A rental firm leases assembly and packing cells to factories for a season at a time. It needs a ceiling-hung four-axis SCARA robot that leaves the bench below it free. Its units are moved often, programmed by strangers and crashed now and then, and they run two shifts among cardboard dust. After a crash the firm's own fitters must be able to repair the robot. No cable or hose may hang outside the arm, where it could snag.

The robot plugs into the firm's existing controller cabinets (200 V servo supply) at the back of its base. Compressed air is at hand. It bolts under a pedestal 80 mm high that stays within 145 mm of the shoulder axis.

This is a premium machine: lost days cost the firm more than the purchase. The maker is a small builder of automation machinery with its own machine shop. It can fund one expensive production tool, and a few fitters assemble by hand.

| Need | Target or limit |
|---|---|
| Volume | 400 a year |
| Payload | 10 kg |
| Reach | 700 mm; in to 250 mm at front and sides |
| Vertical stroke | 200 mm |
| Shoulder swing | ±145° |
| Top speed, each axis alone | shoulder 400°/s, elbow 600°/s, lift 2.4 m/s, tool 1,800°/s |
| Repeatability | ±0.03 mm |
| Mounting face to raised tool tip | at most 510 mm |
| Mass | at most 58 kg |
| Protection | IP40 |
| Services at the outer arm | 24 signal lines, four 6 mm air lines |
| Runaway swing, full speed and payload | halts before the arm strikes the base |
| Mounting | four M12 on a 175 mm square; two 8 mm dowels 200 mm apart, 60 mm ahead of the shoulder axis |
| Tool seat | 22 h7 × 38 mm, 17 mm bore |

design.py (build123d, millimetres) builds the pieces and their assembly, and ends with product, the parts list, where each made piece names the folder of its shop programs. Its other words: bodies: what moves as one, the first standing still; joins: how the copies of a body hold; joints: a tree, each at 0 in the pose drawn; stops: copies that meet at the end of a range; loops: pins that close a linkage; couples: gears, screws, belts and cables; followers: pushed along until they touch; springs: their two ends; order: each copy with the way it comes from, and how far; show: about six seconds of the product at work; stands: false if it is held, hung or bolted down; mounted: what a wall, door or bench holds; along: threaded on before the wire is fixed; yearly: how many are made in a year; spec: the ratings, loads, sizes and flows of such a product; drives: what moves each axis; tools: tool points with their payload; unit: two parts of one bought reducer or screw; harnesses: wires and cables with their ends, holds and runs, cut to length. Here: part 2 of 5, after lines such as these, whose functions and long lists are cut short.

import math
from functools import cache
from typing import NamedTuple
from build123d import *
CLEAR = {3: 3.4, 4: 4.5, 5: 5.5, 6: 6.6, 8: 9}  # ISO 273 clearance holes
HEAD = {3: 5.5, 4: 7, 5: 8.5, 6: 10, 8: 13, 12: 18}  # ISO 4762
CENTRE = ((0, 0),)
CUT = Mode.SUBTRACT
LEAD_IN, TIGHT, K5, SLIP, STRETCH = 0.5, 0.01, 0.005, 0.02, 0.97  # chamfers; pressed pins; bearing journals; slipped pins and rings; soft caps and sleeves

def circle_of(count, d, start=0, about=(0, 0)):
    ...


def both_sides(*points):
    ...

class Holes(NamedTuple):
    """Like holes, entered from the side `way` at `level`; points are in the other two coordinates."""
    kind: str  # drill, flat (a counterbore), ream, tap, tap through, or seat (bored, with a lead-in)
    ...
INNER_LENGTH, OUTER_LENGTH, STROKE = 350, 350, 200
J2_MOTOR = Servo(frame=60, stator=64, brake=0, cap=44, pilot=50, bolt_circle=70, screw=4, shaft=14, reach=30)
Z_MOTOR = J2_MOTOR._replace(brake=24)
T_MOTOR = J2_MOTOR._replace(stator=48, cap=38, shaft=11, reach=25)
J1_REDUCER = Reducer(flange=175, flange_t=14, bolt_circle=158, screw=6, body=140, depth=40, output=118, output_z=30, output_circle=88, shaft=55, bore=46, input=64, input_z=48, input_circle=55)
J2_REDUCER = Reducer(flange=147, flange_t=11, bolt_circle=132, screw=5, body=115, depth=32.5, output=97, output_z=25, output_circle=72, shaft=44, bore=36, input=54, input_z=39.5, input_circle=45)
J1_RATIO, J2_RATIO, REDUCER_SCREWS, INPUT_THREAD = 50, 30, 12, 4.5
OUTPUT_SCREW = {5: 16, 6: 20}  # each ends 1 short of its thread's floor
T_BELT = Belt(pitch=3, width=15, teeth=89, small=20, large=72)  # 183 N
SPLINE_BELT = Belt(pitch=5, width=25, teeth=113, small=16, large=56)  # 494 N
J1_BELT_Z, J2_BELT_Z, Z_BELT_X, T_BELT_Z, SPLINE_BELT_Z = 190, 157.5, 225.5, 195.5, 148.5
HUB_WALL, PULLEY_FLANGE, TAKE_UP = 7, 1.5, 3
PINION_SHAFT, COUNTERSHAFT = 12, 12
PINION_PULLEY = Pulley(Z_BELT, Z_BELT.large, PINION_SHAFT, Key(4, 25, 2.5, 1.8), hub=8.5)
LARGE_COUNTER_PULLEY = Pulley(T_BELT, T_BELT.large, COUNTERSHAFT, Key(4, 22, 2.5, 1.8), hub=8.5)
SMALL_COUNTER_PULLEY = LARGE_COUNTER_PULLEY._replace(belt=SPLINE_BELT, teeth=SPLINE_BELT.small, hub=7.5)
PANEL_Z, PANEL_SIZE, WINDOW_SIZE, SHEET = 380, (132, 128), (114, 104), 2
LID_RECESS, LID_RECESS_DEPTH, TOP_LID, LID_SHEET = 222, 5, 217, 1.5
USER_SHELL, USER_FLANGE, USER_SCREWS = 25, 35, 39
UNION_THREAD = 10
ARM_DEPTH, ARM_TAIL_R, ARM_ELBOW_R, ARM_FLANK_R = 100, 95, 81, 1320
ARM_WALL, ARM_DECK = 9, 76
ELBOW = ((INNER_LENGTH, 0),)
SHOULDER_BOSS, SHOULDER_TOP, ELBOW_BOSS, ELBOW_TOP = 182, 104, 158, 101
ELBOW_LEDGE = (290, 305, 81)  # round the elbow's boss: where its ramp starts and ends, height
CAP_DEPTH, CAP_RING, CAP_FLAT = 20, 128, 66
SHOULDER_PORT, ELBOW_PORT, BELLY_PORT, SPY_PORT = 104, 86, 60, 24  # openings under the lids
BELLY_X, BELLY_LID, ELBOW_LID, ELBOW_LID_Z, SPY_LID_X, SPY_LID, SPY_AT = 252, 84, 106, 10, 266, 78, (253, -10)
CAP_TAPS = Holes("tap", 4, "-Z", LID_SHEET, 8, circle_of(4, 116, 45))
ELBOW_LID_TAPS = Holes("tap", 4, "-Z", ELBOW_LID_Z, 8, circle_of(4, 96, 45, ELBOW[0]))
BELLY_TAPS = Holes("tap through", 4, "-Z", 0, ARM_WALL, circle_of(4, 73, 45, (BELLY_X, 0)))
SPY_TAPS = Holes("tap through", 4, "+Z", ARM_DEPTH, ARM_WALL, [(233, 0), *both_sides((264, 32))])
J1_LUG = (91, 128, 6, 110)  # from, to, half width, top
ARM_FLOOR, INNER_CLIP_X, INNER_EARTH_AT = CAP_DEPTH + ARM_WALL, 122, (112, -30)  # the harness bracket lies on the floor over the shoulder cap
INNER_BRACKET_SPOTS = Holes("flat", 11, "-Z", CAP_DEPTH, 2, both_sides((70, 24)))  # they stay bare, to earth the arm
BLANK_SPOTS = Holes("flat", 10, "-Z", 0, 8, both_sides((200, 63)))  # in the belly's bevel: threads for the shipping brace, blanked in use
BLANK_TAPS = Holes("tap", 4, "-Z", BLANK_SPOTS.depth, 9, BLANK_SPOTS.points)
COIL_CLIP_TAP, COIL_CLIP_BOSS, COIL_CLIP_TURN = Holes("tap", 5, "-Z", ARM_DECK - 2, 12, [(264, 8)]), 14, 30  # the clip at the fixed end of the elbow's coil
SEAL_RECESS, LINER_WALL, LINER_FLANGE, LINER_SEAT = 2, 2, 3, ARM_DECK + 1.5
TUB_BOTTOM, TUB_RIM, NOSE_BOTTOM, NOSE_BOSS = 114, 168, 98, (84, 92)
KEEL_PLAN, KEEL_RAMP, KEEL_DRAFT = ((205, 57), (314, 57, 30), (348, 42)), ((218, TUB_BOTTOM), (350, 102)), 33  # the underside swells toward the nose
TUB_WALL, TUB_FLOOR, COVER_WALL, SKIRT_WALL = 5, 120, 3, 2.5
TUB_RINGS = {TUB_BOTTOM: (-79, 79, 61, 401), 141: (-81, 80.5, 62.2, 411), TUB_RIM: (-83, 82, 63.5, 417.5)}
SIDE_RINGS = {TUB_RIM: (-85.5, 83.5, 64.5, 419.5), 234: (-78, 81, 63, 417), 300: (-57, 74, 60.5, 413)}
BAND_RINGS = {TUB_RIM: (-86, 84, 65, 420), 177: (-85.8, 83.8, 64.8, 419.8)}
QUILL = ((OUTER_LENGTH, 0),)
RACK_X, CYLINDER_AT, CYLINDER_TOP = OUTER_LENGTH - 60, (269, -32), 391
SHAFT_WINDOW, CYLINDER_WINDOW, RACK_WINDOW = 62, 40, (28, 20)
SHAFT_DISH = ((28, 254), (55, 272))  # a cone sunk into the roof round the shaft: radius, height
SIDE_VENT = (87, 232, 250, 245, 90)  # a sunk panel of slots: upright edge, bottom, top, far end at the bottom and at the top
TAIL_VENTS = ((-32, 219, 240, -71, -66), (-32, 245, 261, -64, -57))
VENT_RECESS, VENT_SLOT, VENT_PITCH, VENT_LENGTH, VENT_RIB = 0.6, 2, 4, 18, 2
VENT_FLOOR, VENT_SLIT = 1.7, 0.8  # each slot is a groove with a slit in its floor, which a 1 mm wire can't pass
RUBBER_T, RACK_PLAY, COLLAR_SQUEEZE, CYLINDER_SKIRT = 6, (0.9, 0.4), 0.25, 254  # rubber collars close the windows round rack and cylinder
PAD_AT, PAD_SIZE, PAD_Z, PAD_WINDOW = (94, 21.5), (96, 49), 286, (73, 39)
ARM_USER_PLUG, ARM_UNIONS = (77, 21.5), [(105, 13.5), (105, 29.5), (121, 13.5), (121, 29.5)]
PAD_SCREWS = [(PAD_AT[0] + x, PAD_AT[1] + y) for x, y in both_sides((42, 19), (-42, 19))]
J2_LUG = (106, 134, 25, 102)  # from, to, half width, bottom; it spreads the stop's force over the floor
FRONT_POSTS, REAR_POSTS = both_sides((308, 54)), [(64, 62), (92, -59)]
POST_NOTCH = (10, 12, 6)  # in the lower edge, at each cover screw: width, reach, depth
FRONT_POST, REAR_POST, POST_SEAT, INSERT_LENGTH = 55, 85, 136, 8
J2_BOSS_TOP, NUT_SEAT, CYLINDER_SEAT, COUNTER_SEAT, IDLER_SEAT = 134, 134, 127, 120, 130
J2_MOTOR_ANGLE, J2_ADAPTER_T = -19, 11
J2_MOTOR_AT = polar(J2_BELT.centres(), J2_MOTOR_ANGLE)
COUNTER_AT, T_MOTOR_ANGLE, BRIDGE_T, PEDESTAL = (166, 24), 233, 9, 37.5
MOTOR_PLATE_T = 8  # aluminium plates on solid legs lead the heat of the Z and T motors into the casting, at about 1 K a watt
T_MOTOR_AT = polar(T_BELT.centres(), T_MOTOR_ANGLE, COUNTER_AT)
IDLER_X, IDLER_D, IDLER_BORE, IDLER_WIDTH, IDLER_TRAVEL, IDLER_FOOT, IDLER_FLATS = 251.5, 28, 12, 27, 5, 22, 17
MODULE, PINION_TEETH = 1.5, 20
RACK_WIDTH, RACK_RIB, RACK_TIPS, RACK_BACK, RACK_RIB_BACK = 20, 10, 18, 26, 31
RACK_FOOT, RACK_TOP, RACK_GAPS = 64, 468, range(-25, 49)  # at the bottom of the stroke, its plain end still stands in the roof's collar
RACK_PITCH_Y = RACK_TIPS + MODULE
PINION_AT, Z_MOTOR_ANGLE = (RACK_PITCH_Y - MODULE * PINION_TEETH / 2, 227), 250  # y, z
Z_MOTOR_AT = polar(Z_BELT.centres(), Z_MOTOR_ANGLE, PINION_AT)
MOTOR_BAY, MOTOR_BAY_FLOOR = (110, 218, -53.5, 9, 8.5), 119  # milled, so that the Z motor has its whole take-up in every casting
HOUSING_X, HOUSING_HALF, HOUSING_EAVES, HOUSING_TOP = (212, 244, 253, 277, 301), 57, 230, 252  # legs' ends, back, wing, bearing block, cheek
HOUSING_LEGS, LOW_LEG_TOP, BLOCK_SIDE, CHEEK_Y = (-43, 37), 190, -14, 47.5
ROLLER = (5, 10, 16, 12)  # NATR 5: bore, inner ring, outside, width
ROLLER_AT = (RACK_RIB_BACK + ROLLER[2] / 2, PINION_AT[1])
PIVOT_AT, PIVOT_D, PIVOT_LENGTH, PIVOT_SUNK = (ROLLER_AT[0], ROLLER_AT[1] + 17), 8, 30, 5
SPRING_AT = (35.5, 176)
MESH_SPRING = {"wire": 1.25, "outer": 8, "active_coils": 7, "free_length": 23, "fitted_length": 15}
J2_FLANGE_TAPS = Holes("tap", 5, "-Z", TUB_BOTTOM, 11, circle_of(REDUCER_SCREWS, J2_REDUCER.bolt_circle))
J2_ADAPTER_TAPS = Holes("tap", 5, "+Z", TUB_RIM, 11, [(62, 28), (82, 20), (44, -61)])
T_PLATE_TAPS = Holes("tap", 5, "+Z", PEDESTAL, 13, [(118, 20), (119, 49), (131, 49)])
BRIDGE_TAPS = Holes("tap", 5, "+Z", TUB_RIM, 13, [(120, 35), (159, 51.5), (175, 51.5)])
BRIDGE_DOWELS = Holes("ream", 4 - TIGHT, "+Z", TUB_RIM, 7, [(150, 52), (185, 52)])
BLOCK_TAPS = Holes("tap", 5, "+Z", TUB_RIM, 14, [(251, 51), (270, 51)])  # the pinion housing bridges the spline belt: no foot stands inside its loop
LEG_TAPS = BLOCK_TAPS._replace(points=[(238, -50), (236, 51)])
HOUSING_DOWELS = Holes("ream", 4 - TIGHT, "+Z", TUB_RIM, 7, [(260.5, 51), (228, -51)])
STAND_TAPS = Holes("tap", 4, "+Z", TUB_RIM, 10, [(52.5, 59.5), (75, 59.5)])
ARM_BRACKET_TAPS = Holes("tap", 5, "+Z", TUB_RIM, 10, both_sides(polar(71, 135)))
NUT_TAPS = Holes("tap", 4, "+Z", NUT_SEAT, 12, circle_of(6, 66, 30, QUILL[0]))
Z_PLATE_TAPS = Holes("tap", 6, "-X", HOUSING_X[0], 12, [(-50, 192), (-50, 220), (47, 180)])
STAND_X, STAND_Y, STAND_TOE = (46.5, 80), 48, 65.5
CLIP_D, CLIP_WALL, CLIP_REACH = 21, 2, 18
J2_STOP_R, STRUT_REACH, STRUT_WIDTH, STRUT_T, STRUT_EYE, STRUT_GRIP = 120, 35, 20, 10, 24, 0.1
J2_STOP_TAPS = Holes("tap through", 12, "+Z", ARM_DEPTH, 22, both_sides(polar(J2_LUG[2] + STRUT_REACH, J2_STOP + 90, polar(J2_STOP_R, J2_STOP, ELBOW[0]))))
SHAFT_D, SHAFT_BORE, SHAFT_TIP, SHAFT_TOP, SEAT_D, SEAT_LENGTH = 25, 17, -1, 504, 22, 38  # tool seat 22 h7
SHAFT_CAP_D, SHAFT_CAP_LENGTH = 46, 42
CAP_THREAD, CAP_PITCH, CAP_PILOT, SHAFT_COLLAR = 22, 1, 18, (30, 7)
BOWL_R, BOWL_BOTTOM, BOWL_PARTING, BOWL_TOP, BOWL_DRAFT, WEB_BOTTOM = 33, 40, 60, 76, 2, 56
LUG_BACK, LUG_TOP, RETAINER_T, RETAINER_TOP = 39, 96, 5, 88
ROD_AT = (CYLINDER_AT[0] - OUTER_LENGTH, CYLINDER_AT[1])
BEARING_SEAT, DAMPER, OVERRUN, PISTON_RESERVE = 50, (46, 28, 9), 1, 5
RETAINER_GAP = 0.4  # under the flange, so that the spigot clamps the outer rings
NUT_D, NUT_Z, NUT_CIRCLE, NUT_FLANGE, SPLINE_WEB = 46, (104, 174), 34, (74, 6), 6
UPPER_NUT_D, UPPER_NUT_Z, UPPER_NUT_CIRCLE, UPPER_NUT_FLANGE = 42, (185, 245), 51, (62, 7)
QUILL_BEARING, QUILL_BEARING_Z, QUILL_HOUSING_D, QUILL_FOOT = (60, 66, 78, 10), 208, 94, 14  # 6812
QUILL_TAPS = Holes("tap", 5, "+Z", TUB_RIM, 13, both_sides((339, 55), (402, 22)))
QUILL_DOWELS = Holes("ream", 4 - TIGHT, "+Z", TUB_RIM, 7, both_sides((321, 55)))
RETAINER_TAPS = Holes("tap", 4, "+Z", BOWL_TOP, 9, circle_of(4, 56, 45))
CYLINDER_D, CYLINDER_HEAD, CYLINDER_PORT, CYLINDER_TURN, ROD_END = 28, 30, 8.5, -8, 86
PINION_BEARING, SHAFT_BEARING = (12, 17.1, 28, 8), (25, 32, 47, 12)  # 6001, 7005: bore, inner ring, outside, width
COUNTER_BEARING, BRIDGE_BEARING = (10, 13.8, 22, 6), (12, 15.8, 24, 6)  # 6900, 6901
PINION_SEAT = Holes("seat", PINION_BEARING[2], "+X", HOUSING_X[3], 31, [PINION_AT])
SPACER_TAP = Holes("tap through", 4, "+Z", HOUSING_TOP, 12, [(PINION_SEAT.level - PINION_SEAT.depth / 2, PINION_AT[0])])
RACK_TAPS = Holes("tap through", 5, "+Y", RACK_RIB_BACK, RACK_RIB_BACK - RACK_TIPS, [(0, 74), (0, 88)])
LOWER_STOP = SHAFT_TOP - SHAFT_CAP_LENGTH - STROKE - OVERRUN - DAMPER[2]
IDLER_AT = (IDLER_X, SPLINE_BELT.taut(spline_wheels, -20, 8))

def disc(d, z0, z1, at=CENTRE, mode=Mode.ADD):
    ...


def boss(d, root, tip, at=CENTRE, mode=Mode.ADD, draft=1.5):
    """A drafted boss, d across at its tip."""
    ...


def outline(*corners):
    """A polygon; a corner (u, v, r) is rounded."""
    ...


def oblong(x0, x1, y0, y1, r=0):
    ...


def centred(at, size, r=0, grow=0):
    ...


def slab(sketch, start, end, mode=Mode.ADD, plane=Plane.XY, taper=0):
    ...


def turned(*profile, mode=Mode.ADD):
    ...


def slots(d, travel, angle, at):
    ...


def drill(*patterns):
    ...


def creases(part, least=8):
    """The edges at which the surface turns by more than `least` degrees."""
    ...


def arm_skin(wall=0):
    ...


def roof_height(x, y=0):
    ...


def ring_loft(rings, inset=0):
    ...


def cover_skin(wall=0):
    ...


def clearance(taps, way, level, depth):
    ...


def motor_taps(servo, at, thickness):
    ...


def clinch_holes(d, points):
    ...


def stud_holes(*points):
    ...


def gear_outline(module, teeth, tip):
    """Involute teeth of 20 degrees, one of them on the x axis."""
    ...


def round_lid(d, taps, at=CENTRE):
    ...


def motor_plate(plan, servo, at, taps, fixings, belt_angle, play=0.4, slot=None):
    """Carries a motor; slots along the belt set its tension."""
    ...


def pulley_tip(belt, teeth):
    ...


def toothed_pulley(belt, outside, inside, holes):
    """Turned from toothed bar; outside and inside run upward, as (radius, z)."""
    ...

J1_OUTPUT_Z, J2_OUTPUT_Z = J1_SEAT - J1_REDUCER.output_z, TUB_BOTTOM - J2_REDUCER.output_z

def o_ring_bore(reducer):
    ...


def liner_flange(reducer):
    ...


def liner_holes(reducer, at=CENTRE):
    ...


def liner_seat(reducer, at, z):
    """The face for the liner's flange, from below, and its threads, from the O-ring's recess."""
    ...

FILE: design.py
def output_seat(reducer, at, top, z):
    """From above: room for the flange screws' heads, the output's pilot, the recess for the O-ring, the liner's bore, the screw holes; from below: their spot faces."""
    screws = circle_of(REDUCER_SCREWS, reducer.output_circle, 0, at[0])
    heads = z + 1.5 * reducer.screw - 1 - OUTPUT_SCREW[reducer.screw]
    return (Holes("flat", reducer.bolt_circle + 13, "+Z", top, top - z - 3, at), Holes("seat", reducer.output, "+Z", z + 3, 3, at),
            Holes("flat", o_ring_bore(reducer) + 5, "+Z", z, SEAL_RECESS, at), Holes("seat", reducer.bore - 2, "+Z", z - SEAL_RECESS, z - SEAL_RECESS - ARM_DECK, at),
            Holes("drill", CLEAR[reducer.screw], "+Z", z, z - ARM_DECK, screws), Holes("flat", 2 * reducer.screw, "-Z", ARM_DECK, heads - ARM_DECK, screws))


J1_ARM_SEAT = output_seat(J1_REDUCER, CENTRE, SHOULDER_TOP, J1_OUTPUT_Z)
J2_ARM_SEAT = output_seat(J2_REDUCER, ELBOW, ELBOW_TOP, J2_OUTPUT_Z)
J1_LINER_SEAT, J2_LINER_SEAT = liner_seat(J1_REDUCER, CENTRE, J1_OUTPUT_Z), liner_seat(J2_REDUCER, ELBOW, J2_OUTPUT_Z)
INNER_BRACKET_HOLES = Holes("drill", CLEAR[4], "-Z", CAP_DEPTH, ARM_WALL, INNER_BRACKET_SPOTS.points)
ELBOW_LID_RECESS = Holes("flat", ELBOW_LID + 2, "-Z", 0, ELBOW_LID_Z, ELBOW)
SPY_HOLE = Holes("flat", SPY_PORT, "+Z", ARM_DEPTH, ARM_WALL, [SPY_AT])


def cut_ledge(wall=0):
    start, end, z = (size - wall for size in ELBOW_LEDGE)
    slab(outline((start, ARM_DEPTH + 1), (end, z, 4), (INNER_LENGTH + 90, z), (INNER_LENGTH + 90, ARM_DEPTH + 1)), -100, 100, CUT, Plane.XZ)


def arm_outside(stock=0):
    start, end, half, top = J1_LUG
    with BuildPart() as body:
        add(arm_skin())
        cut_ledge()
        boss(SHOULDER_BOSS, ARM_DECK, SHOULDER_TOP)
        boss(ELBOW_BOSS, ARM_DECK, ELBOW_TOP, ELBOW)
        boss(2 * ARM_TAIL_R + 3, -1, CAP_DEPTH, mode=CUT, draft=3)
        slab(outline((-100, -1), (57, -1), (55, CAP_DEPTH), (-100, CAP_DEPTH)), -100, 100, CUT, Plane.XZ)
        boss(CAP_RING, CAP_DEPTH + 1, CAP_TAPS.level - stock, draft=3)
        with BuildSketch(Plane.XY.offset(ARM_DEPTH - 1)):
            add(oblong(start - 1, end, -half - 0.4, half + 0.4, 3))
        with BuildSketch(Plane.XY.offset(top)):
            add(oblong(start, end - 12, -half, half, 3))
        loft()
    return body.part


def arm_room():
    with BuildPart() as room:
        add(arm_skin(ARM_WALL))
        cut_ledge(ELBOW_LEDGE[2] - ARM_DECK)
        disc(SHOULDER_BOSS + 4, ARM_DECK, ARM_DEPTH, mode=CUT)
        disc(ELBOW_BOSS + 2, ARM_DECK, ARM_DEPTH, ELBOW, CUT)
        disc(2 * (ARM_TAIL_R + ARM_WALL) + 4, 0, ARM_FLOOR, mode=CUT)
        disc(ELBOW_LID + 14, 0, ELBOW_LID_Z + 13, ELBOW, CUT)
        boss(26, ARM_DEPTH, ARM_DEPTH - J2_STOP_TAPS.depth, J2_STOP_TAPS.points, CUT)
        slab(slots(COIL_CLIP_BOSS, COIL_CLIP_BOSS, 0, [(x + COIL_CLIP_BOSS / 2, y) for x, y in COIL_CLIP_TAP.points]), COIL_CLIP_TAP.level, ARM_DEPTH, CUT)
        boss(14, 0, BLANK_TAPS.level + 16, BLANK_TAPS.points, CUT)
        for d, at in ((SHOULDER_PORT, CENTRE), (ELBOW_PORT, ELBOW), (BELLY_PORT, [(BELLY_X, 0)])):
            disc(d, -3, ARM_FLOOR + 2, at)
    return room.part


def make_inner_arm():
    with BuildPart() as arm:
        add(arm_outside())
        add(arm_room(), mode=CUT)
        drill(*J1_ARM_SEAT, *J2_ARM_SEAT, SPY_HOLE, SPY_TAPS, J2_STOP_TAPS)
        drill(CAP_TAPS, ELBOW_LID_RECESS, ELBOW_LID_TAPS, BELLY_TAPS, INNER_BRACKET_SPOTS, INNER_BRACKET_HOLES, BLANK_SPOTS, BLANK_TAPS, COIL_CLIP_TAP, *J1_LINER_SEAT, *J2_LINER_SEAT)
    return arm.part


STRUT_BORE = Holes("seat", HEAD[J2_STOP_TAPS.d] - STRUT_GRIP, "-Z", 0, STRUT_T)


def strut_plan():
    with BuildSketch() as plan:
        Circle(STRUT_EYE / 2)
        add(oblong(0, STRUT_REACH, -STRUT_WIDTH / 2, STRUT_WIDTH / 2, 1))
        fillet(plan.vertices().filter_by_position(Axis.X, 1, STRUT_EYE / 2), 5)
    return plan.sketch


def make_j2_stop_pad():
    """Pressed onto the tightened bolt's head, with its end square to the lug."""
    with BuildPart() as pad:
        slab(strut_plan(), 0, STRUT_T)
        drill(STRUT_BORE)
    return pad.part


INNER_BRACKET_NUTS, INNER_EARTH_STUD = clinch_holes(4, INNER_BRACKET_SPOTS.points), stud_holes(INNER_EARTH_AT)
INNER_CLIP_HOLE = Holes("drill", CLEAR[5], "+Z", SHEET, SHEET, [(INNER_CLIP_X, CLIP_REACH)])
INNER_BRACKET_PLAN = ((62, -32, 5), (INNER_CLIP_X + 8, -40, 5), (INNER_CLIP_X + 8, 28, 5), (62, 32, 5), (62, 15, 3), (104, 15, 8), (104, -15, 8), (62, -15, 3))


def make_inner_harness_bracket():
    """A fork that goes in through the shoulder's port with its clip closed round the harness, which dips between its legs."""
    with BuildPart() as bracket:
        slab(outline(*INNER_BRACKET_PLAN), 0, SHEET)
        drill(INNER_BRACKET_NUTS, INNER_EARTH_STUD, INNER_CLIP_HOLE)
    return bracket.part


def liner(reducer, top):
    """A fixed tube in the reducer's spinning bore, screwed under the arm's deck: outside and inside, upward, and its holes."""
    r, flange, bore, low = reducer.bore / 2 - 1.1, liner_flange(reducer) / 2, reducer.bore / 2 - 1 - LINER_WALL, LINER_SEAT - LINER_FLANGE
    return ([(flange, low), (flange, LINER_SEAT), (r, LINER_SEAT), (r, top)], [(bore + 1, low), (bore, low + 2), (bore, top - 2), (bore + 1, top)], liner_holes(reducer))


J1_LINER, J2_LINER = liner(J1_REDUCER, J1_BELT_Z + 11), liner(J2_REDUCER, TUB_RIM - 1)


def ring(outside, inside, *holes):
    with BuildPart() as piece:
        turned(*outside, *inside[::-1])
        drill(*holes)
    return piece.part


def make_j1_cable_liner():
    return ring(*J1_LINER)


def make_j2_cable_liner():
    return ring(*J2_LINER)


SHOULDER_CAP_INSIDE = [(0, 0), (CAP_FLAT, 0), (ARM_TAIL_R - LID_SHEET, 11), (ARM_TAIL_R - LID_SHEET, CAP_DEPTH - 2)]
BELLY_LID_INSIDE = [(0, 0), (12, 0), (BELLY_PORT / 2, 2.5), (BELLY_LID / 2, 2.5)]
SPUN_RADIUS = 4


def spun(inside, holes):
    with BuildPart() as dish:
        with BuildSketch(Plane.XZ):
            with BuildLine():
                FilletPolyline(*inside, radius=SPUN_RADIUS)
                offset(amount=LID_SHEET, side=Side.RIGHT)
            make_face()
        revolve()
        drill(holes)
    return dish.part


SHOULDER_CAP_HOLES = clearance(CAP_TAPS, "+Z", 0, LID_SHEET)
BELLY_LID_HOLES = Holes("drill", CLEAR[4], "+Z", BELLY_LID_INSIDE[-1][1], LID_SHEET, [(x - BELLY_X, y) for x, y in BELLY_TAPS.points])


def make_shoulder_cap():
    return spun(SHOULDER_CAP_INSIDE, SHOULDER_CAP_HOLES)


def make_belly_lid():
    return spun(BELLY_LID_INSIDE, BELLY_LID_HOLES)


def make_elbow_lid():
    return round_lid(ELBOW_LID, ELBOW_LID_TAPS, ELBOW)


def make_inspection_lid():
    with BuildPart() as lid:
        add(round_lid(SPY_LID, SPY_TAPS, [(SPY_LID_X, 0)]))
        disc(ELBOW_BOSS + 3, 0, LID_SHEET, ELBOW, CUT)
        fillet(lid.edges().filter_by(Axis.Z).group_by(Axis.X)[-1], 3)
    return lid.part


# ---- Outer arm
J2_BORE = Holes("seat", J2_REDUCER.body, "-Z", TUB_BOTTOM, J2_BOSS_TOP - TUB_BOTTOM)
NUT_BORE = Holes("seat", 58, "+Z", NUT_SEAT, NUT_SEAT - NUT_Z[0] + 1, QUILL)
NOSE_HOLE = Holes("flat", DAMPER[1], "+Z", NUT_Z[0] - 1, NUT_Z[0] - 1 - NOSE_BOTTOM, QUILL)
COUNTER_BORE = Holes("seat", COUNTER_BEARING[2] + SLIP, "+Z", COUNTER_SEAT + 6.5, 6.5, [COUNTER_AT])  # the belts pull one way, so both outer rings are sliding fits: bridge and shaft lift out
COUNTER_RELIEF = Holes("flat", 17, "+Z", COUNTER_SEAT, 2, [COUNTER_AT])
CYLINDER_HOLE = Holes("flat", 22.2, "+Z", CYLINDER_SEAT, CYLINDER_SEAT - TUB_BOTTOM, [CYLINDER_AT])
CYLINDER_SPOT = Holes("flat", 42, "-Z", TUB_BOTTOM - 8, 8, [CYLINDER_AT])
POST_SPOTS = Holes("flat", 8, "-Z", TUB_BOTTOM, POST_SEAT - TUB_BOTTOM, FRONT_POSTS + REAR_POSTS)
POST_HOLES = Holes("drill", CLEAR[4], "+Z", TUB_RIM, TUB_RIM - POST_SEAT, POST_SPOTS.points)
RACK_AT = (RACK_X, (RACK_TIPS + RACK_RIB_BACK) / 2)
FLOOR_RIBS, RIB_TOP = ((66, 248, 21, 27), (242.5, 248.5, -70, 70)), 126
RACK_SLOT = (RACK_AT, RACK_WINDOW, 3.5)
PILLARS = ((113, 127, 14, 90), (113, 244, 45, 90), (230, 279, 46, 90), (265, 315, 47.5, 90), (301, 346, 50, 90),
           (221, 247, -90, -44), (299, 315, -90, -47.5), (301, 346, -90, -50), (46, 82, 52.5, 90), (37, 100, -90, -51))  # cast on the walls, round the screws
# The idler's axle slides across the arm in a channel that is open at both ends; its screw is loosened, pushed and tightened from under the arm.
IDLER_BOSS, IDLER_PAD, IDLER_SCREW_SEAT, IDLER_SCREW_ROOM = 30, IDLER_SEAT + 3, 120, 14
IDLER_CHANNEL = (IDLER_AT, (IDLER_FLATS + 0.2, IDLER_BOSS + 10), 5.5)


def keel():
    (x0, z0), (x1, z1) = KEEL_RAMP
    with BuildPart() as body:
        slab(outline(*[(x, -y, *r) for x, y, *r in KEEL_PLAN], *KEEL_PLAN[::-1]), z0 + 1, z1, taper=KEEL_DRAFT)
        slab(outline((x0, z0 + 1), (x0, z0), (x1, z1), (x1, z0 + 1)), -100, 100, Mode.INTERSECT, Plane.XZ)
    return body.part


def lug_plan(stock=0):
    start, end, half, _ = J2_LUG
    return oblong(start - stock, end + stock, -half - stock, half + stock, 3 + stock)


def tub_outside(stock=0):
    with BuildPart() as body:
        add(ring_loft(TUB_RINGS))
        with Locations((OUTER_LENGTH, 0, (NOSE_BOTTOM + TUB_BOTTOM) / 2)):
            Cone(NOSE_BOSS[0] / 2, NOSE_BOSS[1] / 2, TUB_BOTTOM - NOSE_BOTTOM)
        add(keel())
        slab(lug_plan(stock), TUB_BOTTOM, J2_LUG[3] - stock, taper=2 if stock else 0)
    return body.part


def tub_room(stock=0):
    top = TUB_RIM + 4
    with BuildPart() as room:
        add(ring_loft(TUB_RINGS, TUB_WALL))
        split(bisect_by=Plane.XY.offset(TUB_FLOOR))
        fillet(room.faces().sort_by(Axis.Z)[0].edges(), 2.5)
        for d, z, at in ((146, J2_BOSS_TOP - stock, CENTRE), (80, NUT_SEAT, QUILL), (34, CYLINDER_SEAT, [CYLINDER_AT]), (30, COUNTER_BORE.level, [COUNTER_AT]), (IDLER_BOSS, IDLER_PAD - stock, [IDLER_AT])):
            boss(d, TUB_BOTTOM, z + stock, at, CUT)
        boss(13, TUB_BOTTOM, top, J2_ADAPTER_TAPS.points[:2], CUT)
        boss(20, TUB_BOTTOM, top, ARM_BRACKET_TAPS.points, CUT)
        boss(13, TUB_BOTTOM, top, QUILL_TAPS.points[2:], CUT)
        for rib in FLOOR_RIBS:
            slab(oblong(*rib), TUB_BOTTOM, RIB_TOP, CUT, taper=2)
        for pillar in PILLARS:
            slab(oblong(pillar[0] - 1, pillar[1] + 1, pillar[2] - 1, pillar[3] + 1, 7), TUB_BOTTOM, top, CUT, taper=1)
    return room.part


def make_outer_arm_chassis():
    with BuildPart() as tub:
        add(tub_outside())
        add(tub_room(), mode=CUT)
        slab(centred(*RACK_SLOT), NOSE_BOTTOM, TUB_FLOOR, CUT)
        slab(oblong(*MOTOR_BAY), MOTOR_BAY_FLOOR, TUB_FLOOR + 2, CUT)
        slab(centred(*IDLER_CHANNEL), IDLER_SEAT, IDLER_PAD, CUT)
        for width, top in ((IDLER_SCREW_ROOM, IDLER_SCREW_SEAT), (CLEAR[6], IDLER_SEAT)):
            slab(slots(width, IDLER_TRAVEL, 90, [IDLER_AT]), NOSE_BOTTOM, top, CUT)
        width, reach, depth = POST_NOTCH
        slab(slots(width, reach, 90, [(x, y + math.copysign(reach / 2, y)) for x, y in POST_SPOTS.points]), NOSE_BOTTOM, TUB_BOTTOM + depth, CUT)
        drill(J2_BORE, J2_FLANGE_TAPS, POST_SPOTS, POST_HOLES, NUT_BORE, NOSE_HOLE, NUT_TAPS, COUNTER_BORE, COUNTER_RELIEF, CYLINDER_HOLE, CYLINDER_SPOT)
        drill(J2_ADAPTER_TAPS, BRIDGE_TAPS, BRIDGE_DOWELS, BLOCK_TAPS, LEG_TAPS, HOUSING_DOWELS, QUILL_TAPS, QUILL_DOWELS, STAND_TAPS, ARM_BRACKET_TAPS)
    return tub.part


COVER_BOSSES = ((FRONT_POSTS, TUB_RIM + FRONT_POST), (REAR_POSTS, TUB_RIM + REAR_POST))


def cut_dish(wall=0):
    (r0, z0), (r1, z1) = SHAFT_DISH
    with Locations((OUTER_LENGTH, 0, (z0 + z1) / 2 - wall)):
        Cone(r0 + wall / 3, r1 + wall / 3, z1 - z0, mode=CUT)


@cache
def cover_outside():
    with BuildPart() as body:
        add([cover_skin(), ring_loft(BAND_RINGS)])
        slab(centred(PAD_AT, PAD_SIZE, 5, 0.7), PAD_Z + 20, PAD_Z, CUT, taper=2)
        cut_dish()
    return body.part


@cache
def cover_room():
    with BuildPart() as bosses:
        for at, z in COVER_BOSSES:
            boss(9, z + 40, z, at, draft=0.6)
            disc(5, z, z + INSERT_LENGTH, at, CUT)
            boss(4, z, z + 40, at, CUT, draft=0.6)
    with BuildPart() as room:
        add(cover_skin(COVER_WALL))
        cut_dish(COVER_WALL)
        for window, at, low in ((SHAFT_WINDOW, QUILL[0], LOWER_STOP - 6), (CYLINDER_WINDOW, CYLINDER_AT, CYLINDER_SKIRT)):  # skirts round the stop collar and the cylinder's collar
            boss(window + 2 * SKIRT_WALL, low + 25, low, [at], CUT)
            root = [e for e in creases(room.part) if (e @ 0.5).Z > low + 0.1 and math.dist(at, tuple(e @ 0.5)[:2]) < window / 2 + 2 * SKIRT_WALL]
            fillet(root, SKIRT_WALL / 2)
        slab(centred(PAD_AT, PAD_SIZE, 8, 0.7 + COVER_WALL), PAD_Z + 20, PAD_Z - COVER_WALL, CUT, taper=2)
        add(bosses.part, mode=CUT)
    return room.part

def cover_windows():
    with BuildPart() as windows:
        for at, plan in ((QUILL[0], (SHAFT_WINDOW,) * 2), (CYLINDER_AT, (CYLINDER_WINDOW,) * 2)):
            boss(plan[0], roof_height(*at) + 10, roof_height(*at) - 24, [at], draft=1)
        slab(centred(*RACK_SLOT, 0.3), roof_height(*RACK_AT) + 8, roof_height(*RACK_AT) - 8, taper=2)
        slab(centred(PAD_AT, PAD_WINDOW, 3), PAD_Z + 1, PAD_Z - COVER_WALL - 1, taper=2)
    return windows.part


def vent_panels():
    return Sketch() + [outline((edge, bottom), (low, bottom), (high, top), (edge, top)) for edge, bottom, top, low, high in (SIDE_VENT, *TAIL_VENTS)]


def vent_slots(width):
    """Rows of slots, parted by ribs, that fill each panel."""
    found = []
    for edge, bottom, top, low, high in (SIDE_VENT, *TAIL_VENTS):
        side = math.copysign(1, low - edge)
        for z in range(bottom + 1, top - VENT_SLOT, VENT_PITCH):
            room = int(abs(low + (high - low) * (z + VENT_SLOT - bottom) / (top - bottom) - edge)) - VENT_RIB
            found += [oblong(*sorted(edge + side * u for u in (start, min(start + VENT_LENGTH, room))), z + (VENT_SLOT - width) / 2, z + (VENT_SLOT + width) / 2)
                      for start in range(VENT_RIB, room - 4, VENT_LENGTH + VENT_RIB)]
    return Sketch() + found


def sunk(sketch, depth):
    """What a sketch takes off both sides of the cover, to an even depth."""
    with BuildPart() as cutter:
        slab(sketch, -140, 140, plane=Plane.XZ)
        add(ring_loft(SIDE_RINGS, depth), mode=CUT)
    return cutter.part


def make_outer_arm_cover():
    with BuildPart() as cover:
        add(cover_outside())
        add(cover_room(), mode=CUT)
        add(cover_windows(), mode=CUT)
        add(sunk(vent_panels(), VENT_RECESS), mode=CUT)
        add(sunk(vent_slots(VENT_SLOT), VENT_FLOOR), mode=CUT)
        for side in (-1, 1):
            slab(vent_slots(VENT_SLIT), side * 100, side * 5, CUT, Plane.XZ)
        disc(CLEAR[3], PAD_Z - COVER_WALL, PAD_Z, PAD_SCREWS, CUT)
    return cover.part


def make_rack_collar():
    """Thicker than the rack's pitch, so that a tooth always stands in it."""
    (along, across), half, rib = RACK_PLAY, RACK_WIDTH / 2, RACK_RIB / 2
    side = [(x + along, y - RACK_AT[1]) for x, y in ((half, RACK_TIPS - across), (half, RACK_BACK + across), (rib, RACK_BACK + across), (rib, RACK_RIB_BACK + across))]
    with BuildPart() as collar:
        slab(centred((0, 0), *RACK_SLOT[1:], COLLAR_SQUEEZE), 0, RUBBER_T)
        slab(outline(*side, *[(-x, y) for x, y in side[::-1]]), 0, RUBBER_T, CUT)
    return collar.part


def make_cylinder_collar():
    with BuildPart() as collar:
        disc(CYLINDER_WINDOW + 0.2 + 2 * COLLAR_SQUEEZE, 0, RUBBER_T)
        disc(CYLINDER_D - 2 * COLLAR_SQUEEZE, 0, RUBBER_T, mode=CUT)
    return collar.part


STAND_HEIGHT = PAD_Z - COVER_WALL - SHEET - TUB_RIM
ARM_USER_NUTS, PAD_NUTS = clinch_holes(3, circle_of(4, USER_SCREWS, 45, ARM_USER_PLUG)), clinch_holes(3, PAD_SCREWS)
STAND_TIE = Holes("drill", 4, "-Y", STAND_Y, SHEET, [(72, -49), (72, -67), (56, -85), (56, -95), (56, -16), (56, -28)])


def stand_notch():
    """In the foot, round a post of the cover."""
    x, y = REAR_POSTS[0]
    return slots(10, 6, 90, [(x, y + 3)])


def make_user_panel():
    """The outlet panel under the cover's roof, with the leg and foot that carry it."""
    y, foot = STAND_Y, -STAND_HEIGHT
    with BuildPart() as panel:
        slab(centred(PAD_AT, PAD_SIZE, 0, -0.5), 0, SHEET)
        fillet(panel.edges().filter_by(Axis.Z).group_by(Axis.X)[-1], 5)
        slab(outline((y - 6, 0), (y, 0, SHEET), (y, foot, 2 * SHEET), (STAND_TOE, foot), (STAND_TOE, foot + SHEET), (y + SHEET, foot + SHEET, SHEET), (y + SHEET, SHEET, 2 * SHEET), (y - 6, SHEET)), *STAND_X, plane=Plane.YZ)
        slab(stand_notch(), foot, foot + SHEET, CUT)
        disc(USER_SHELL - 1, 0, SHEET, [ARM_USER_PLUG], CUT)
        disc(UNION_THREAD + 0.4, 0, SHEET, ARM_UNIONS, CUT)
        drill(ARM_USER_NUTS, PAD_NUTS, STAND_TIE, clearance(STAND_TAPS, "-Z", foot, SHEET))
    return panel.part


J2_MOTOR_TAPS = motor_taps(J2_MOTOR, J2_MOTOR_AT, J2_ADAPTER_T)
J2_MOTOR_SEAT = Holes("seat", J2_MOTOR.pilot, "+Z", J2_ADAPTER_T, J2_ADAPTER_T, [J2_MOTOR_AT])
T_MOTOR_TAPS = motor_taps(T_MOTOR, T_MOTOR_AT, MOTOR_PLATE_T)
Z_MOTOR_TAPS = motor_taps(Z_MOTOR, Z_MOTOR_AT, MOTOR_PLATE_T)
J2_ADAPTER_PLAN = ((34, -69, 6), (54, -69, 6), (60, -54, 12), (94, -54, 5), (94, 24, 6), (66, 37, 6), (52, 35, 6), (34, 10, 6))
T_PLATE_TIE = (150, 40)


def make_j2_motor_adapter():
    with BuildPart() as adapter:
        add(motor_plate(outline(*J2_ADAPTER_PLAN), J2_MOTOR, J2_MOTOR_AT, J2_MOTOR_TAPS, J2_ADAPTER_TAPS, J2_MOTOR_ANGLE, play=-2))
        drill(J2_MOTOR_SEAT)
    return adapter.part


def make_t_motor_plate():
    (x, y), half = T_MOTOR_AT, T_MOTOR.frame / 2 + 1
    plan = outline((x - half, y - half, 6), (x + half, y - half, 6), (x + half, 58, 6), (110, 58, 6), (x - half, y + half, 6))
    return motor_plate(plan - [Pos(T_PLATE_TIE[0], T_PLATE_TIE[1] + v) * Circle(3) for v in (-8, 8)], T_MOTOR, T_MOTOR_AT, T_MOTOR_TAPS, T_PLATE_TAPS, T_MOTOR_ANGLE, slot=5.8)


def make_z_motor_plate():
    (y, z), half, low = Z_MOTOR_AT, Z_MOTOR.frame / 2, TUB_RIM + 2.5
    plan = outline((y - half, z - half, 6), (y + half, z - half, 6), (y + half, low, 4), (HOUSING_HALF, low, 4), (HOUSING_HALF, LOW_LEG_TOP, 4), (-30, HOUSING_EAVES, 6),
                   (-HOUSING_HALF, HOUSING_EAVES, 4), (-HOUSING_HALF, z + half, 6), (y - half, low, 6))
    return motor_plate(plan, Z_MOTOR, Z_MOTOR_AT, Z_MOTOR_TAPS, Z_PLATE_TAPS, 90)


BLOCK_HOLES, LEG_HOLES = clearance(BLOCK_TAPS, "-Z", TUB_RIM, 38), clearance(LEG_TAPS, "-Z", TUB_RIM, 18)
BLOCK_SPOTS, LEG_SPOTS = (Holes("flat", 9.5, "+Z", top, top - TUB_RIM - h.depth, h.points) for h, top in ((BLOCK_HOLES, HOUSING_TOP), (LEG_HOLES, HOUSING_EAVES)))
HOUSING_SOCKETS = HOUSING_DOWELS._replace(d=4 + SLIP, way="-Z")
PINION_LIP = Holes("flat", 24, "+X", PINION_SEAT.level, PINION_SEAT.level - HOUSING_X[1], [PINION_AT])
PIVOT_SEAT = Holes("flat", PIVOT_D, "+X", PINION_SEAT.level, PIVOT_SUNK, [PIVOT_AT])
PIVOT_TAP = Holes("tap", 6, "+X", PIVOT_SEAT.level - PIVOT_SUNK, 13, [PIVOT_AT])
SPRING_TAP = Holes("tap through", 10, "+Y", HOUSING_HALF, HOUSING_HALF - CHEEK_Y, [(RACK_X, SPRING_AT[1])])
HOSE_TIE = Holes("drill", 4, "-Y", -HOUSING_HALF, HOUSING_HALF + HOUSING_LEGS[0], [(230, HOUSING_EAVES - 4)])
HOUSING_SECTION = ((-HOUSING_HALF, TUB_RIM), (HOUSING_HALF, TUB_RIM), (HOUSING_HALF, HOUSING_EAVES - 4), (44, HOUSING_TOP), (BLOCK_SIDE, HOUSING_TOP), (-36, HOUSING_EAVES, 12), (-HOUSING_HALF, HOUSING_EAVES))


def make_pinion_housing():
    """A bearing block with two legs behind it, which pass the belt and carry the motor's plate, and a cheek in front for the rocker's spring."""
    legs, back, wing, block, cheek = HOUSING_X
    half, (left, right) = HOUSING_HALF, HOUSING_LEGS
    with BuildPart() as housing:
        slab(outline(*HOUSING_SECTION), legs, cheek, plane=Plane.YZ)
        slab(oblong(-half, BLOCK_SIDE, TUB_RIM, HOUSING_TOP), wing, block, CUT, Plane.YZ)
        for start, end, y0, y1 in ((legs, back, left, right), (block, cheek, -half, CHEEK_Y)):
            slab(outline((y0, TUB_RIM), (y1, TUB_RIM), (y1, LOW_LEG_TOP), (half, LOW_LEG_TOP), (half, HOUSING_TOP), (y0, HOUSING_TOP)), start, end, CUT, Plane.YZ)
        drill(PINION_LIP, PINION_SEAT, SPACER_TAP, PIVOT_SEAT, PIVOT_TAP, SPRING_TAP, Z_PLATE_TAPS, HOSE_TIE)
        drill(BLOCK_SPOTS, BLOCK_HOLES, LEG_SPOTS, LEG_HOLES, HOUSING_SOCKETS)
    return housing.part


def keyway(pulley, z):
    key = pulley.key
    slab(slots(key.width, key.length - key.width, 90, [(0, z)]), pulley.bore / 2 - key.in_shaft, pulley.bore, CUT, Plane.YZ)


def circlip_groove(z):
    r, top = CIRCLIP_GROOVE[0] / 2, z + CIRCLIP_GROOVE[1]
    turned((r, z), (r + 1, z), (r + 1, top), (r, top), mode=CUT)


PINION_KEYWAY = (PINION_PULLEY, Z_BELT_X + PINION_PULLEY.key_middle())
CIRCLIP_X, PINION_END = PINION_SEAT.level - PINION_SEAT.depth, Z_BELT_X - 10.5
PINION_TIP, PINION_FACE = MODULE * (PINION_TEETH / 2 + 1), (RACK_X - RACK_WIDTH / 2, RACK_X + RACK_WIDTH / 2)
PINION_R = (PINION_SHAFT + K5) / 2
PINION_PROFILE = [(5.5, PINION_END), (PINION_R, PINION_END + LEAD_IN), (PINION_R, PINION_SEAT.level), (8, PINION_SEAT.level), (8, PINION_FACE[0]), (PINION_TIP, PINION_FACE[0]), (PINION_TIP, PINION_FACE[1])]
CIRCLIP_GROOVE = (11.5, 1.1)  # DIN 471, 12 x 1


def make_pinion_shaft():
    with BuildPart() as shaft:
        turned((0, PINION_END), *PINION_PROFILE, (0, PINION_FACE[1]))
        slab(gear_outline(MODULE, PINION_TEETH, PINION_TIP + 0.1), PINION_END, PINION_FACE[1], Mode.INTERSECT)
        circlip_groove(CIRCLIP_X - CIRCLIP_GROOVE[1])
        keyway(*PINION_KEYWAY)
    return shaft.part


SPACER_LENGTH = PINION_SEAT.depth - 2 * PINION_BEARING[3]
SPACER = ([(13.45, 0), (13.95, LEAD_IN), (13.95, SPACER_LENGTH - LEAD_IN), (13.45, SPACER_LENGTH)], [(11, 0), (11, SPACER_LENGTH)])


def make_bearing_spacer():
    return ring(*SPACER)


RACK_PITCH = math.pi * MODULE


def make_rack():
    """About its own middle line; the teeth face -y, the roller runs on the rib."""
    slope, half, rib = math.tan(math.radians(20)), RACK_WIDTH / 2, RACK_RIB / 2
    gap = [(RACK_PITCH_Y + depth * MODULE, side * (RACK_PITCH / 4 - depth * MODULE * slope)) for depth, side in ((-1.2, -1), (1.25, -1), (1.25, 1), (-1.2, 1))]
    with BuildPart() as rack:
        slab(oblong(-half, half, RACK_TIPS, RACK_BACK), RACK_FOOT, RACK_TOP)
        slab(oblong(-rib, rib, RACK_BACK, RACK_RIB_BACK), RACK_FOOT, RACK_TOP)
        with BuildSketch(Plane.YZ):
            with Locations(*[(0, PINION_AT[1] + k * RACK_PITCH) for k in RACK_GAPS]):
                add(outline(*gap))
        extrude(amount=half, both=True, mode=CUT)
        drill(RACK_TAPS)
    return rack.part


ROCKER_X = (PIVOT_SEAT.level + 0.1, PIVOT_TAP.level + PIVOT_LENGTH - 0.1)
ROCKER_FRONT, ROCKER_BACK = PIVOT_AT[0] - 7, PIVOT_AT[0] + 7  # the cheek stops the tail before the rack is 0.4 out of mesh
ROCKER_SECTION = ((ROCKER_FRONT + 1.5, SPRING_AT[1] - 7, 2), (ROCKER_BACK, SPRING_AT[1] - 7, 2), (ROCKER_BACK, PIVOT_AT[1] + 7, 6), (ROCKER_FRONT, PIVOT_AT[1] + 7, 6), (ROCKER_FRONT, ROLLER_AT[1] - 12))
ROCKER_WINDOW = ((RACK_X, ROLLER_AT[1]), (ROLLER[3] + 0.2, ROLLER[2] + 4), 2.7)
ROCKER_HOLES = tuple(Holes("ream", d, "+X", ROCKER_X[1], ROCKER_X[1] - ROCKER_X[0] + 1, [at]) for d, at in ((PIVOT_D, PIVOT_AT), (ROLLER[0] - 2 * TIGHT, ROLLER_AT)))
SPRING_POCKET = Holes("flat", MESH_SPRING["outer"] + 0.5, "+Y", ROCKER_BACK, ROCKER_BACK - SPRING_AT[0], SPRING_TAP.points)


def make_rack_rocker():
    with BuildPart() as rocker:
        slab(outline(*ROCKER_SECTION), *ROCKER_X, plane=Plane.YZ)
        slab(centred(*ROCKER_WINDOW), -ROCKER_BACK, -ROCKER_FRONT, CUT, Plane.XZ)
        drill(*ROCKER_HOLES, SPRING_POCKET)
    return rocker.part


def make_mesh_spring():
    return sleeve(MESH_SPRING["outer"], MESH_SPRING["outer"] - 2 * MESH_SPRING["wire"], 0, MESH_SPRING["fitted_length"])


COUNTER_SHOULDER, COUNTER_COLLAR, COUNTER_TOP = COUNTER_SEAT + COUNTER_BEARING[3], SPLINE_BELT_Z + SPLINE_BELT.face() + PULLEY_FLANGE, T_BELT_Z + T_BELT.face()
JOURNAL_END = TUB_RIM + BRIDGE_BEARING[3] + 1
COUNTER_SEATS = ((COUNTER_BEARING[0] + K5, COUNTER_SEAT, COUNTER_SHOULDER), (COUNTERSHAFT, COUNTER_SHOULDER, COUNTER_COLLAR),
                 (BRIDGE_BEARING[0] + K5, TUB_RIM, JOURNAL_END), (COUNTERSHAFT - TIGHT, JOURNAL_END, COUNTER_TOP))  # the large pulley slides off
COLLAR_D = 15
COUNTER_KEYWAYS = [(wheel, z - wheel.key_middle()) for wheel, z in ((SMALL_COUNTER_PULLEY, SPLINE_BELT_Z), (LARGE_COUNTER_PULLEY, T_BELT_Z))]


def make_countershaft():
    with BuildPart() as shaft:
        disc(COLLAR_D, COUNTER_COLLAR, TUB_RIM)
        for seat in COUNTER_SEATS[::-1]:
            disc(*seat)
        chamfer([shaft.edges().sort_by(Axis.Z)[end] for end in (0, -1)], LEAD_IN)
        for seat in COUNTER_KEYWAYS:
            keyway(*seat)
    return shaft.part


PEDESTAL_PLAN = ((112, 58, 3), (112, 13, 3), (124, 13), (128.5, 34, 14), (143, 58))  # beside the T belt
BRIDGE_PLAN = (*PEDESTAL_PLAN[:2], (140, 13, 20), (156, 8, 20), (179, 8, 14), (191, 42, 6), (191, 58, 4))
BRIDGE_HOLES = (Holes("flat", 20, "-Z", 0, BRIDGE_T, [COUNTER_AT]), Holes("seat", BRIDGE_BEARING[2] + SLIP, "-Z", 0, BRIDGE_BEARING[3] + 0.3, [COUNTER_AT]),  # deeper than the ring, so that the screws don't load the balls
                clearance(BRIDGE_TAPS, "-Z", 0, BRIDGE_T), BRIDGE_DOWELS._replace(d=4 + SLIP, way="-Z", level=0, depth=BRIDGE_T + 1),
                Holes("flat", 9.5, "+Z", PEDESTAL, PEDESTAL - BRIDGE_T, BRIDGE_TAPS.points[:1]), Holes("tap through", 4, "-Z", 0, BRIDGE_T, [(167, 51.5)]))  # a jacking thread, midway between the dowels


def make_countershaft_bridge():
    """Holds the countershaft's upper bearing; the T motor's plate lies on its pedestal."""
    with BuildPart() as bridge:
        slab(outline(*BRIDGE_PLAN), 0, BRIDGE_T)
        slab(outline(*PEDESTAL_PLAN), BRIDGE_T, PEDESTAL)
        drill(*BRIDGE_HOLES, T_PLATE_TAPS)
    return bridge.part


IDLER_Z = (SPLINE_BELT_Z - IDLER_WIDTH / 2, SPLINE_BELT_Z + IDLER_WIDTH / 2)
AXLE_R, AXLE_TOP = (IDLER_BORE - SLIP) / 2, IDLER_Z[1] + 3.5
AXLE_PROFILE = [(AXLE_R - LEAD_IN, AXLE_TOP), (AXLE_R, AXLE_TOP - LEAD_IN), (AXLE_R, IDLER_Z[0]), (8, IDLER_Z[0]), (8, IDLER_Z[0] - 1), (IDLER_FOOT / 2, IDLER_Z[0] - 1), (IDLER_FOOT / 2, IDLER_SEAT)]
AXLE_TAP = Holes("tap", 6, "-Z", IDLER_SEAT, 11)


def make_idler_axle():
    with BuildPart() as axle:
        turned((0, AXLE_TOP), *AXLE_PROFILE, (0, IDLER_SEAT))
        slab(centred((0, 0), (IDLER_FLATS, IDLER_FOOT + 2)), IDLER_SEAT, AXLE_TOP, Mode.INTERSECT)
        circlip_groove(IDLER_Z[1])
        drill(AXLE_TAP)
    return axle.part


SPLINE_TIP, SPLINE_FACE = pulley_tip(SPLINE_BELT, SPLINE_BELT.large), (SPLINE_BELT_Z - SPLINE_BELT.face(), SPLINE_BELT_Z + SPLINE_BELT.face())
WEB_TOP, SPLINE_TOP, QUILL_TOP = NUT_Z[1] + SPLINE_WEB, UPPER_NUT_Z[1] - UPPER_NUT_FLANGE[1], QUILL_BEARING_Z + QUILL_BEARING[3] + 1
SKIRT_R, SKIRT_TOP = NUT_FLANGE[0] / 2 + 1, NUT_SEAT + 12  # the rim reaches down over the nut's flange and its screws
HUB_R, JOURNAL_R, NECK_R, SHAFT_ROOM = QUILL_BEARING[1] / 2 - 0.5, QUILL_BEARING[0] / 2 + TIGHT, QUILL_BEARING[0] / 2 - 0.2, SHAFT_D / 2 + 0.5
SPLINE_PULLEY = (SPLINE_BELT, [(SPLINE_TIP, SPLINE_FACE[0]), (SPLINE_TIP, SPLINE_FACE[1]), (HUB_R, SPLINE_FACE[1]), (HUB_R, QUILL_BEARING_Z), (JOURNAL_R, QUILL_BEARING_Z),
                               (JOURNAL_R, QUILL_TOP), (NECK_R, QUILL_TOP + 1), (NECK_R, SPLINE_TOP)],
                 [(SKIRT_R, SPLINE_FACE[0]), (SKIRT_R, SKIRT_TOP), (NUT_D / 2 + LEAD_IN, SKIRT_TOP), (NUT_D / 2, SKIRT_TOP + LEAD_IN), (NUT_D / 2, NUT_Z[1]), (SHAFT_ROOM, NUT_Z[1]),
                  (SHAFT_ROOM, WEB_TOP), (UPPER_NUT_D / 2, WEB_TOP), (UPPER_NUT_D / 2, SPLINE_TOP - LEAD_IN), (UPPER_NUT_D / 2 + LEAD_IN, SPLINE_TOP)],
                 Holes("drill", CLEAR[4], "-Z", NUT_Z[1], SPLINE_WEB, circle_of(6, NUT_CIRCLE)))
HUB_TAPS = Holes("tap", 4, "+Z", SPLINE_TOP, 12, circle_of(4, UPPER_NUT_CIRCLE))
COLLAR_R, COLLAR_T = (SHAFT_WINDOW - 0.7) / 2, LOWER_STOP - UPPER_NUT_Z[1]  # it runs in the cover's drafted window with a gap of 0.6
COLLAR_SPOTS = Holes("flat", 7.5, "+Z", LOWER_STOP, 4.2, HUB_TAPS.points)
STOP_COLLAR = ([(COLLAR_R, UPPER_NUT_Z[1]), (COLLAR_R, LOWER_STOP - LEAD_IN), (COLLAR_R - LEAD_IN, LOWER_STOP)], [(SHAFT_ROOM, UPPER_NUT_Z[1]), (SHAFT_ROOM, LOWER_STOP)],
               COLLAR_SPOTS, clearance(HUB_TAPS, "+Z", LOWER_STOP, COLLAR_T))


def make_spline_pulley():
    """Its hub holds both spline nuts, and carries the upper bearing."""
    with BuildPart() as pulley:
        add(toothed_pulley(*SPLINE_PULLEY))
        drill(HUB_TAPS)
    return pulley.part


def make_stop_collar():
    return ring(*STOP_COLLAR)


QUILL_SIDE = ((302, 16, 12), (315, 36, 12), (315, 60, 4), (346, 60, 6), (408, 27, 6))
QUILL_PLAN = (*[(x, -y, r) for x, y, r in QUILL_SIDE], *QUILL_SIDE[::-1])
QUILL_SEAT = Holes("seat", QUILL_BEARING[2], "-Z", TUB_RIM, QUILL_TOP - TUB_RIM, QUILL)
QUILL_HOLES = (clearance(QUILL_TAPS, "-Z", TUB_RIM, QUILL_FOOT), QUILL_DOWELS._replace(d=4 + SLIP, way="-Z"), Holes("tap through", 4, "-Z", TUB_RIM, QUILL_FOOT, both_sides((329, 55))))


def make_quill_housing():
    """Holds the hub's upper bearing, whose outer ring slides in it. Its feet stand outside the belt; two jacking threads lift it off its dowels."""
    with BuildPart() as housing:
        slab(outline(*QUILL_PLAN), TUB_RIM, TUB_RIM + QUILL_FOOT)
        disc(QUILL_HOUSING_D, TUB_RIM, QUILL_TOP, QUILL)
        drill(QUILL_SEAT, *QUILL_HOLES)
    return housing.part


# ---- Sliding group
RACK_OFFSET = RACK_X - OUTER_LENGTH
BOWL_BORES = (Holes("seat", SHAFT_BEARING[2], "+Z", BOWL_TOP, BOWL_TOP - BEARING_SEAT), Holes("flat", 41, "+Z", BEARING_SEAT, BEARING_SEAT - BOWL_BOTTOM))
ROD_HOLE = Holes("drill", CLEAR[8], "+Z", RACK_FOOT, RACK_FOOT - WEB_BOTTOM, [ROD_AT])
LUG_HOLES = Holes("drill", CLEAR[5], "+Y", LUG_BACK, LUG_BACK - RACK_RIB_BACK, [(RACK_OFFSET, z) for _, z in RACK_TAPS.points])
WEB_PLAN = ((-8, 27), (-42, 42, 8), (-74, 42, 3), (-74, 0, 20), (-100, -26, 13), (-88, -51, 13), (-8, -27))
LUG_X = (RACK_OFFSET - 10, RACK_OFFSET + 8, RACK_OFFSET + 20)  # back, front at the top, toe of the gusset


def bracket_casting(stock=0):
    lean = 0.7 * bool(stock)
    with BuildPart() as bracket:
        turned((0, BOWL_BOTTOM), (24, BOWL_BOTTOM, 3), (BOWL_R - 2.5, 50, 20), (BOWL_R, BOWL_PARTING), (BOWL_R - (BOWL_TOP + stock - BOWL_PARTING) * math.tan(math.radians(BOWL_DRAFT)), BOWL_TOP + stock), (0, BOWL_TOP + stock))
        slab(outline(*WEB_PLAN), BOWL_PARTING, RACK_FOOT, taper=2)
        slab(outline(*WEB_PLAN), BOWL_PARTING, WEB_BOTTOM, taper=2)
        for z, plan in ((BOWL_BOTTOM + 5, oblong(-26, -10, -2.5, 2.5)), (WEB_BOTTOM, oblong(-68, -9, -3.5, 3.5))):  # rib
            with BuildSketch(Plane.XY.offset(z)):
                add(plan)
        loft()
        for z, x0, x1, grow in ((BOWL_PARTING, LUG_X[0] - 1, LUG_X[2], stock + lean), (LUG_TOP, LUG_X[0], LUG_X[1], stock)):  # lug for the rack
            with BuildSketch(Plane.XY.offset(z)):
                add(oblong(x0, x1, RACK_RIB_BACK - grow, LUG_BACK + grow))
        loft()
    return bracket.part


def make_travelling_bracket():
    with BuildPart() as bracket:
        add(bracket_casting())
        drill(*BOWL_BORES, RETAINER_TAPS, ROD_HOLE, LUG_HOLES)
    return bracket.part


BEARINGS_TOP = BEARING_SEAT + 2 * SHAFT_BEARING[3]
RETAINER = ([(23.1, BEARINGS_TOP), (23.45, BEARINGS_TOP + LEAD_IN), (23.45, BOWL_TOP + RETAINER_GAP), (BOWL_R, BOWL_TOP + RETAINER_GAP),
             (BOWL_R, BOWL_TOP + RETAINER_T), (23, BOWL_TOP + RETAINER_T), (23, RETAINER_TOP)],
            [(20.5, BEARINGS_TOP), (20.5, RETAINER_TOP - 5), (13.5, RETAINER_TOP - 5), (13.5, RETAINER_TOP)], clearance(RETAINER_TAPS, "+Z", BOWL_TOP + RETAINER_T, RETAINER_T))


def make_bearing_retainer():
    return ring(*RETAINER)


# The cap is the lower stop of Z. It is screwed down onto the shaft's shoulder; its slit collar locks it there.
CAP_R, CAP_GROOVE, CAP_SLIT, CAP_SLIT_Z, CAP_SLIT_END, CAP_SCREW_AT = SHAFT_CAP_D / 2, 29, 1.5, 14, -14, (17.5, 7)
CAP_NOTCH, CAP_SCREW_SEAT = 8, 5
SHAFT_CAP = ([(CAP_R - 1, 0), (CAP_R, 1), (CAP_R, 34), (CAP_R - 1.5, 35.5), (18.5, 35.5), (18.5, SHAFT_CAP_LENGTH - 2), (16.5, SHAFT_CAP_LENGTH)],
             [(13, 0), (SHAFT_D / 2, LEAD_IN), (SHAFT_D / 2, CAP_PILOT), (CAP_THREAD / 2, CAP_PILOT), (CAP_THREAD / 2, SHAFT_CAP_LENGTH)],
             Holes("drill", CLEAR[4], "+Y", CAP_SCREW_SEAT, CAP_SCREW_SEAT, [CAP_SCREW_AT]), Holes("tap through", 4, "+Y", 0, 18, [CAP_SCREW_AT]))
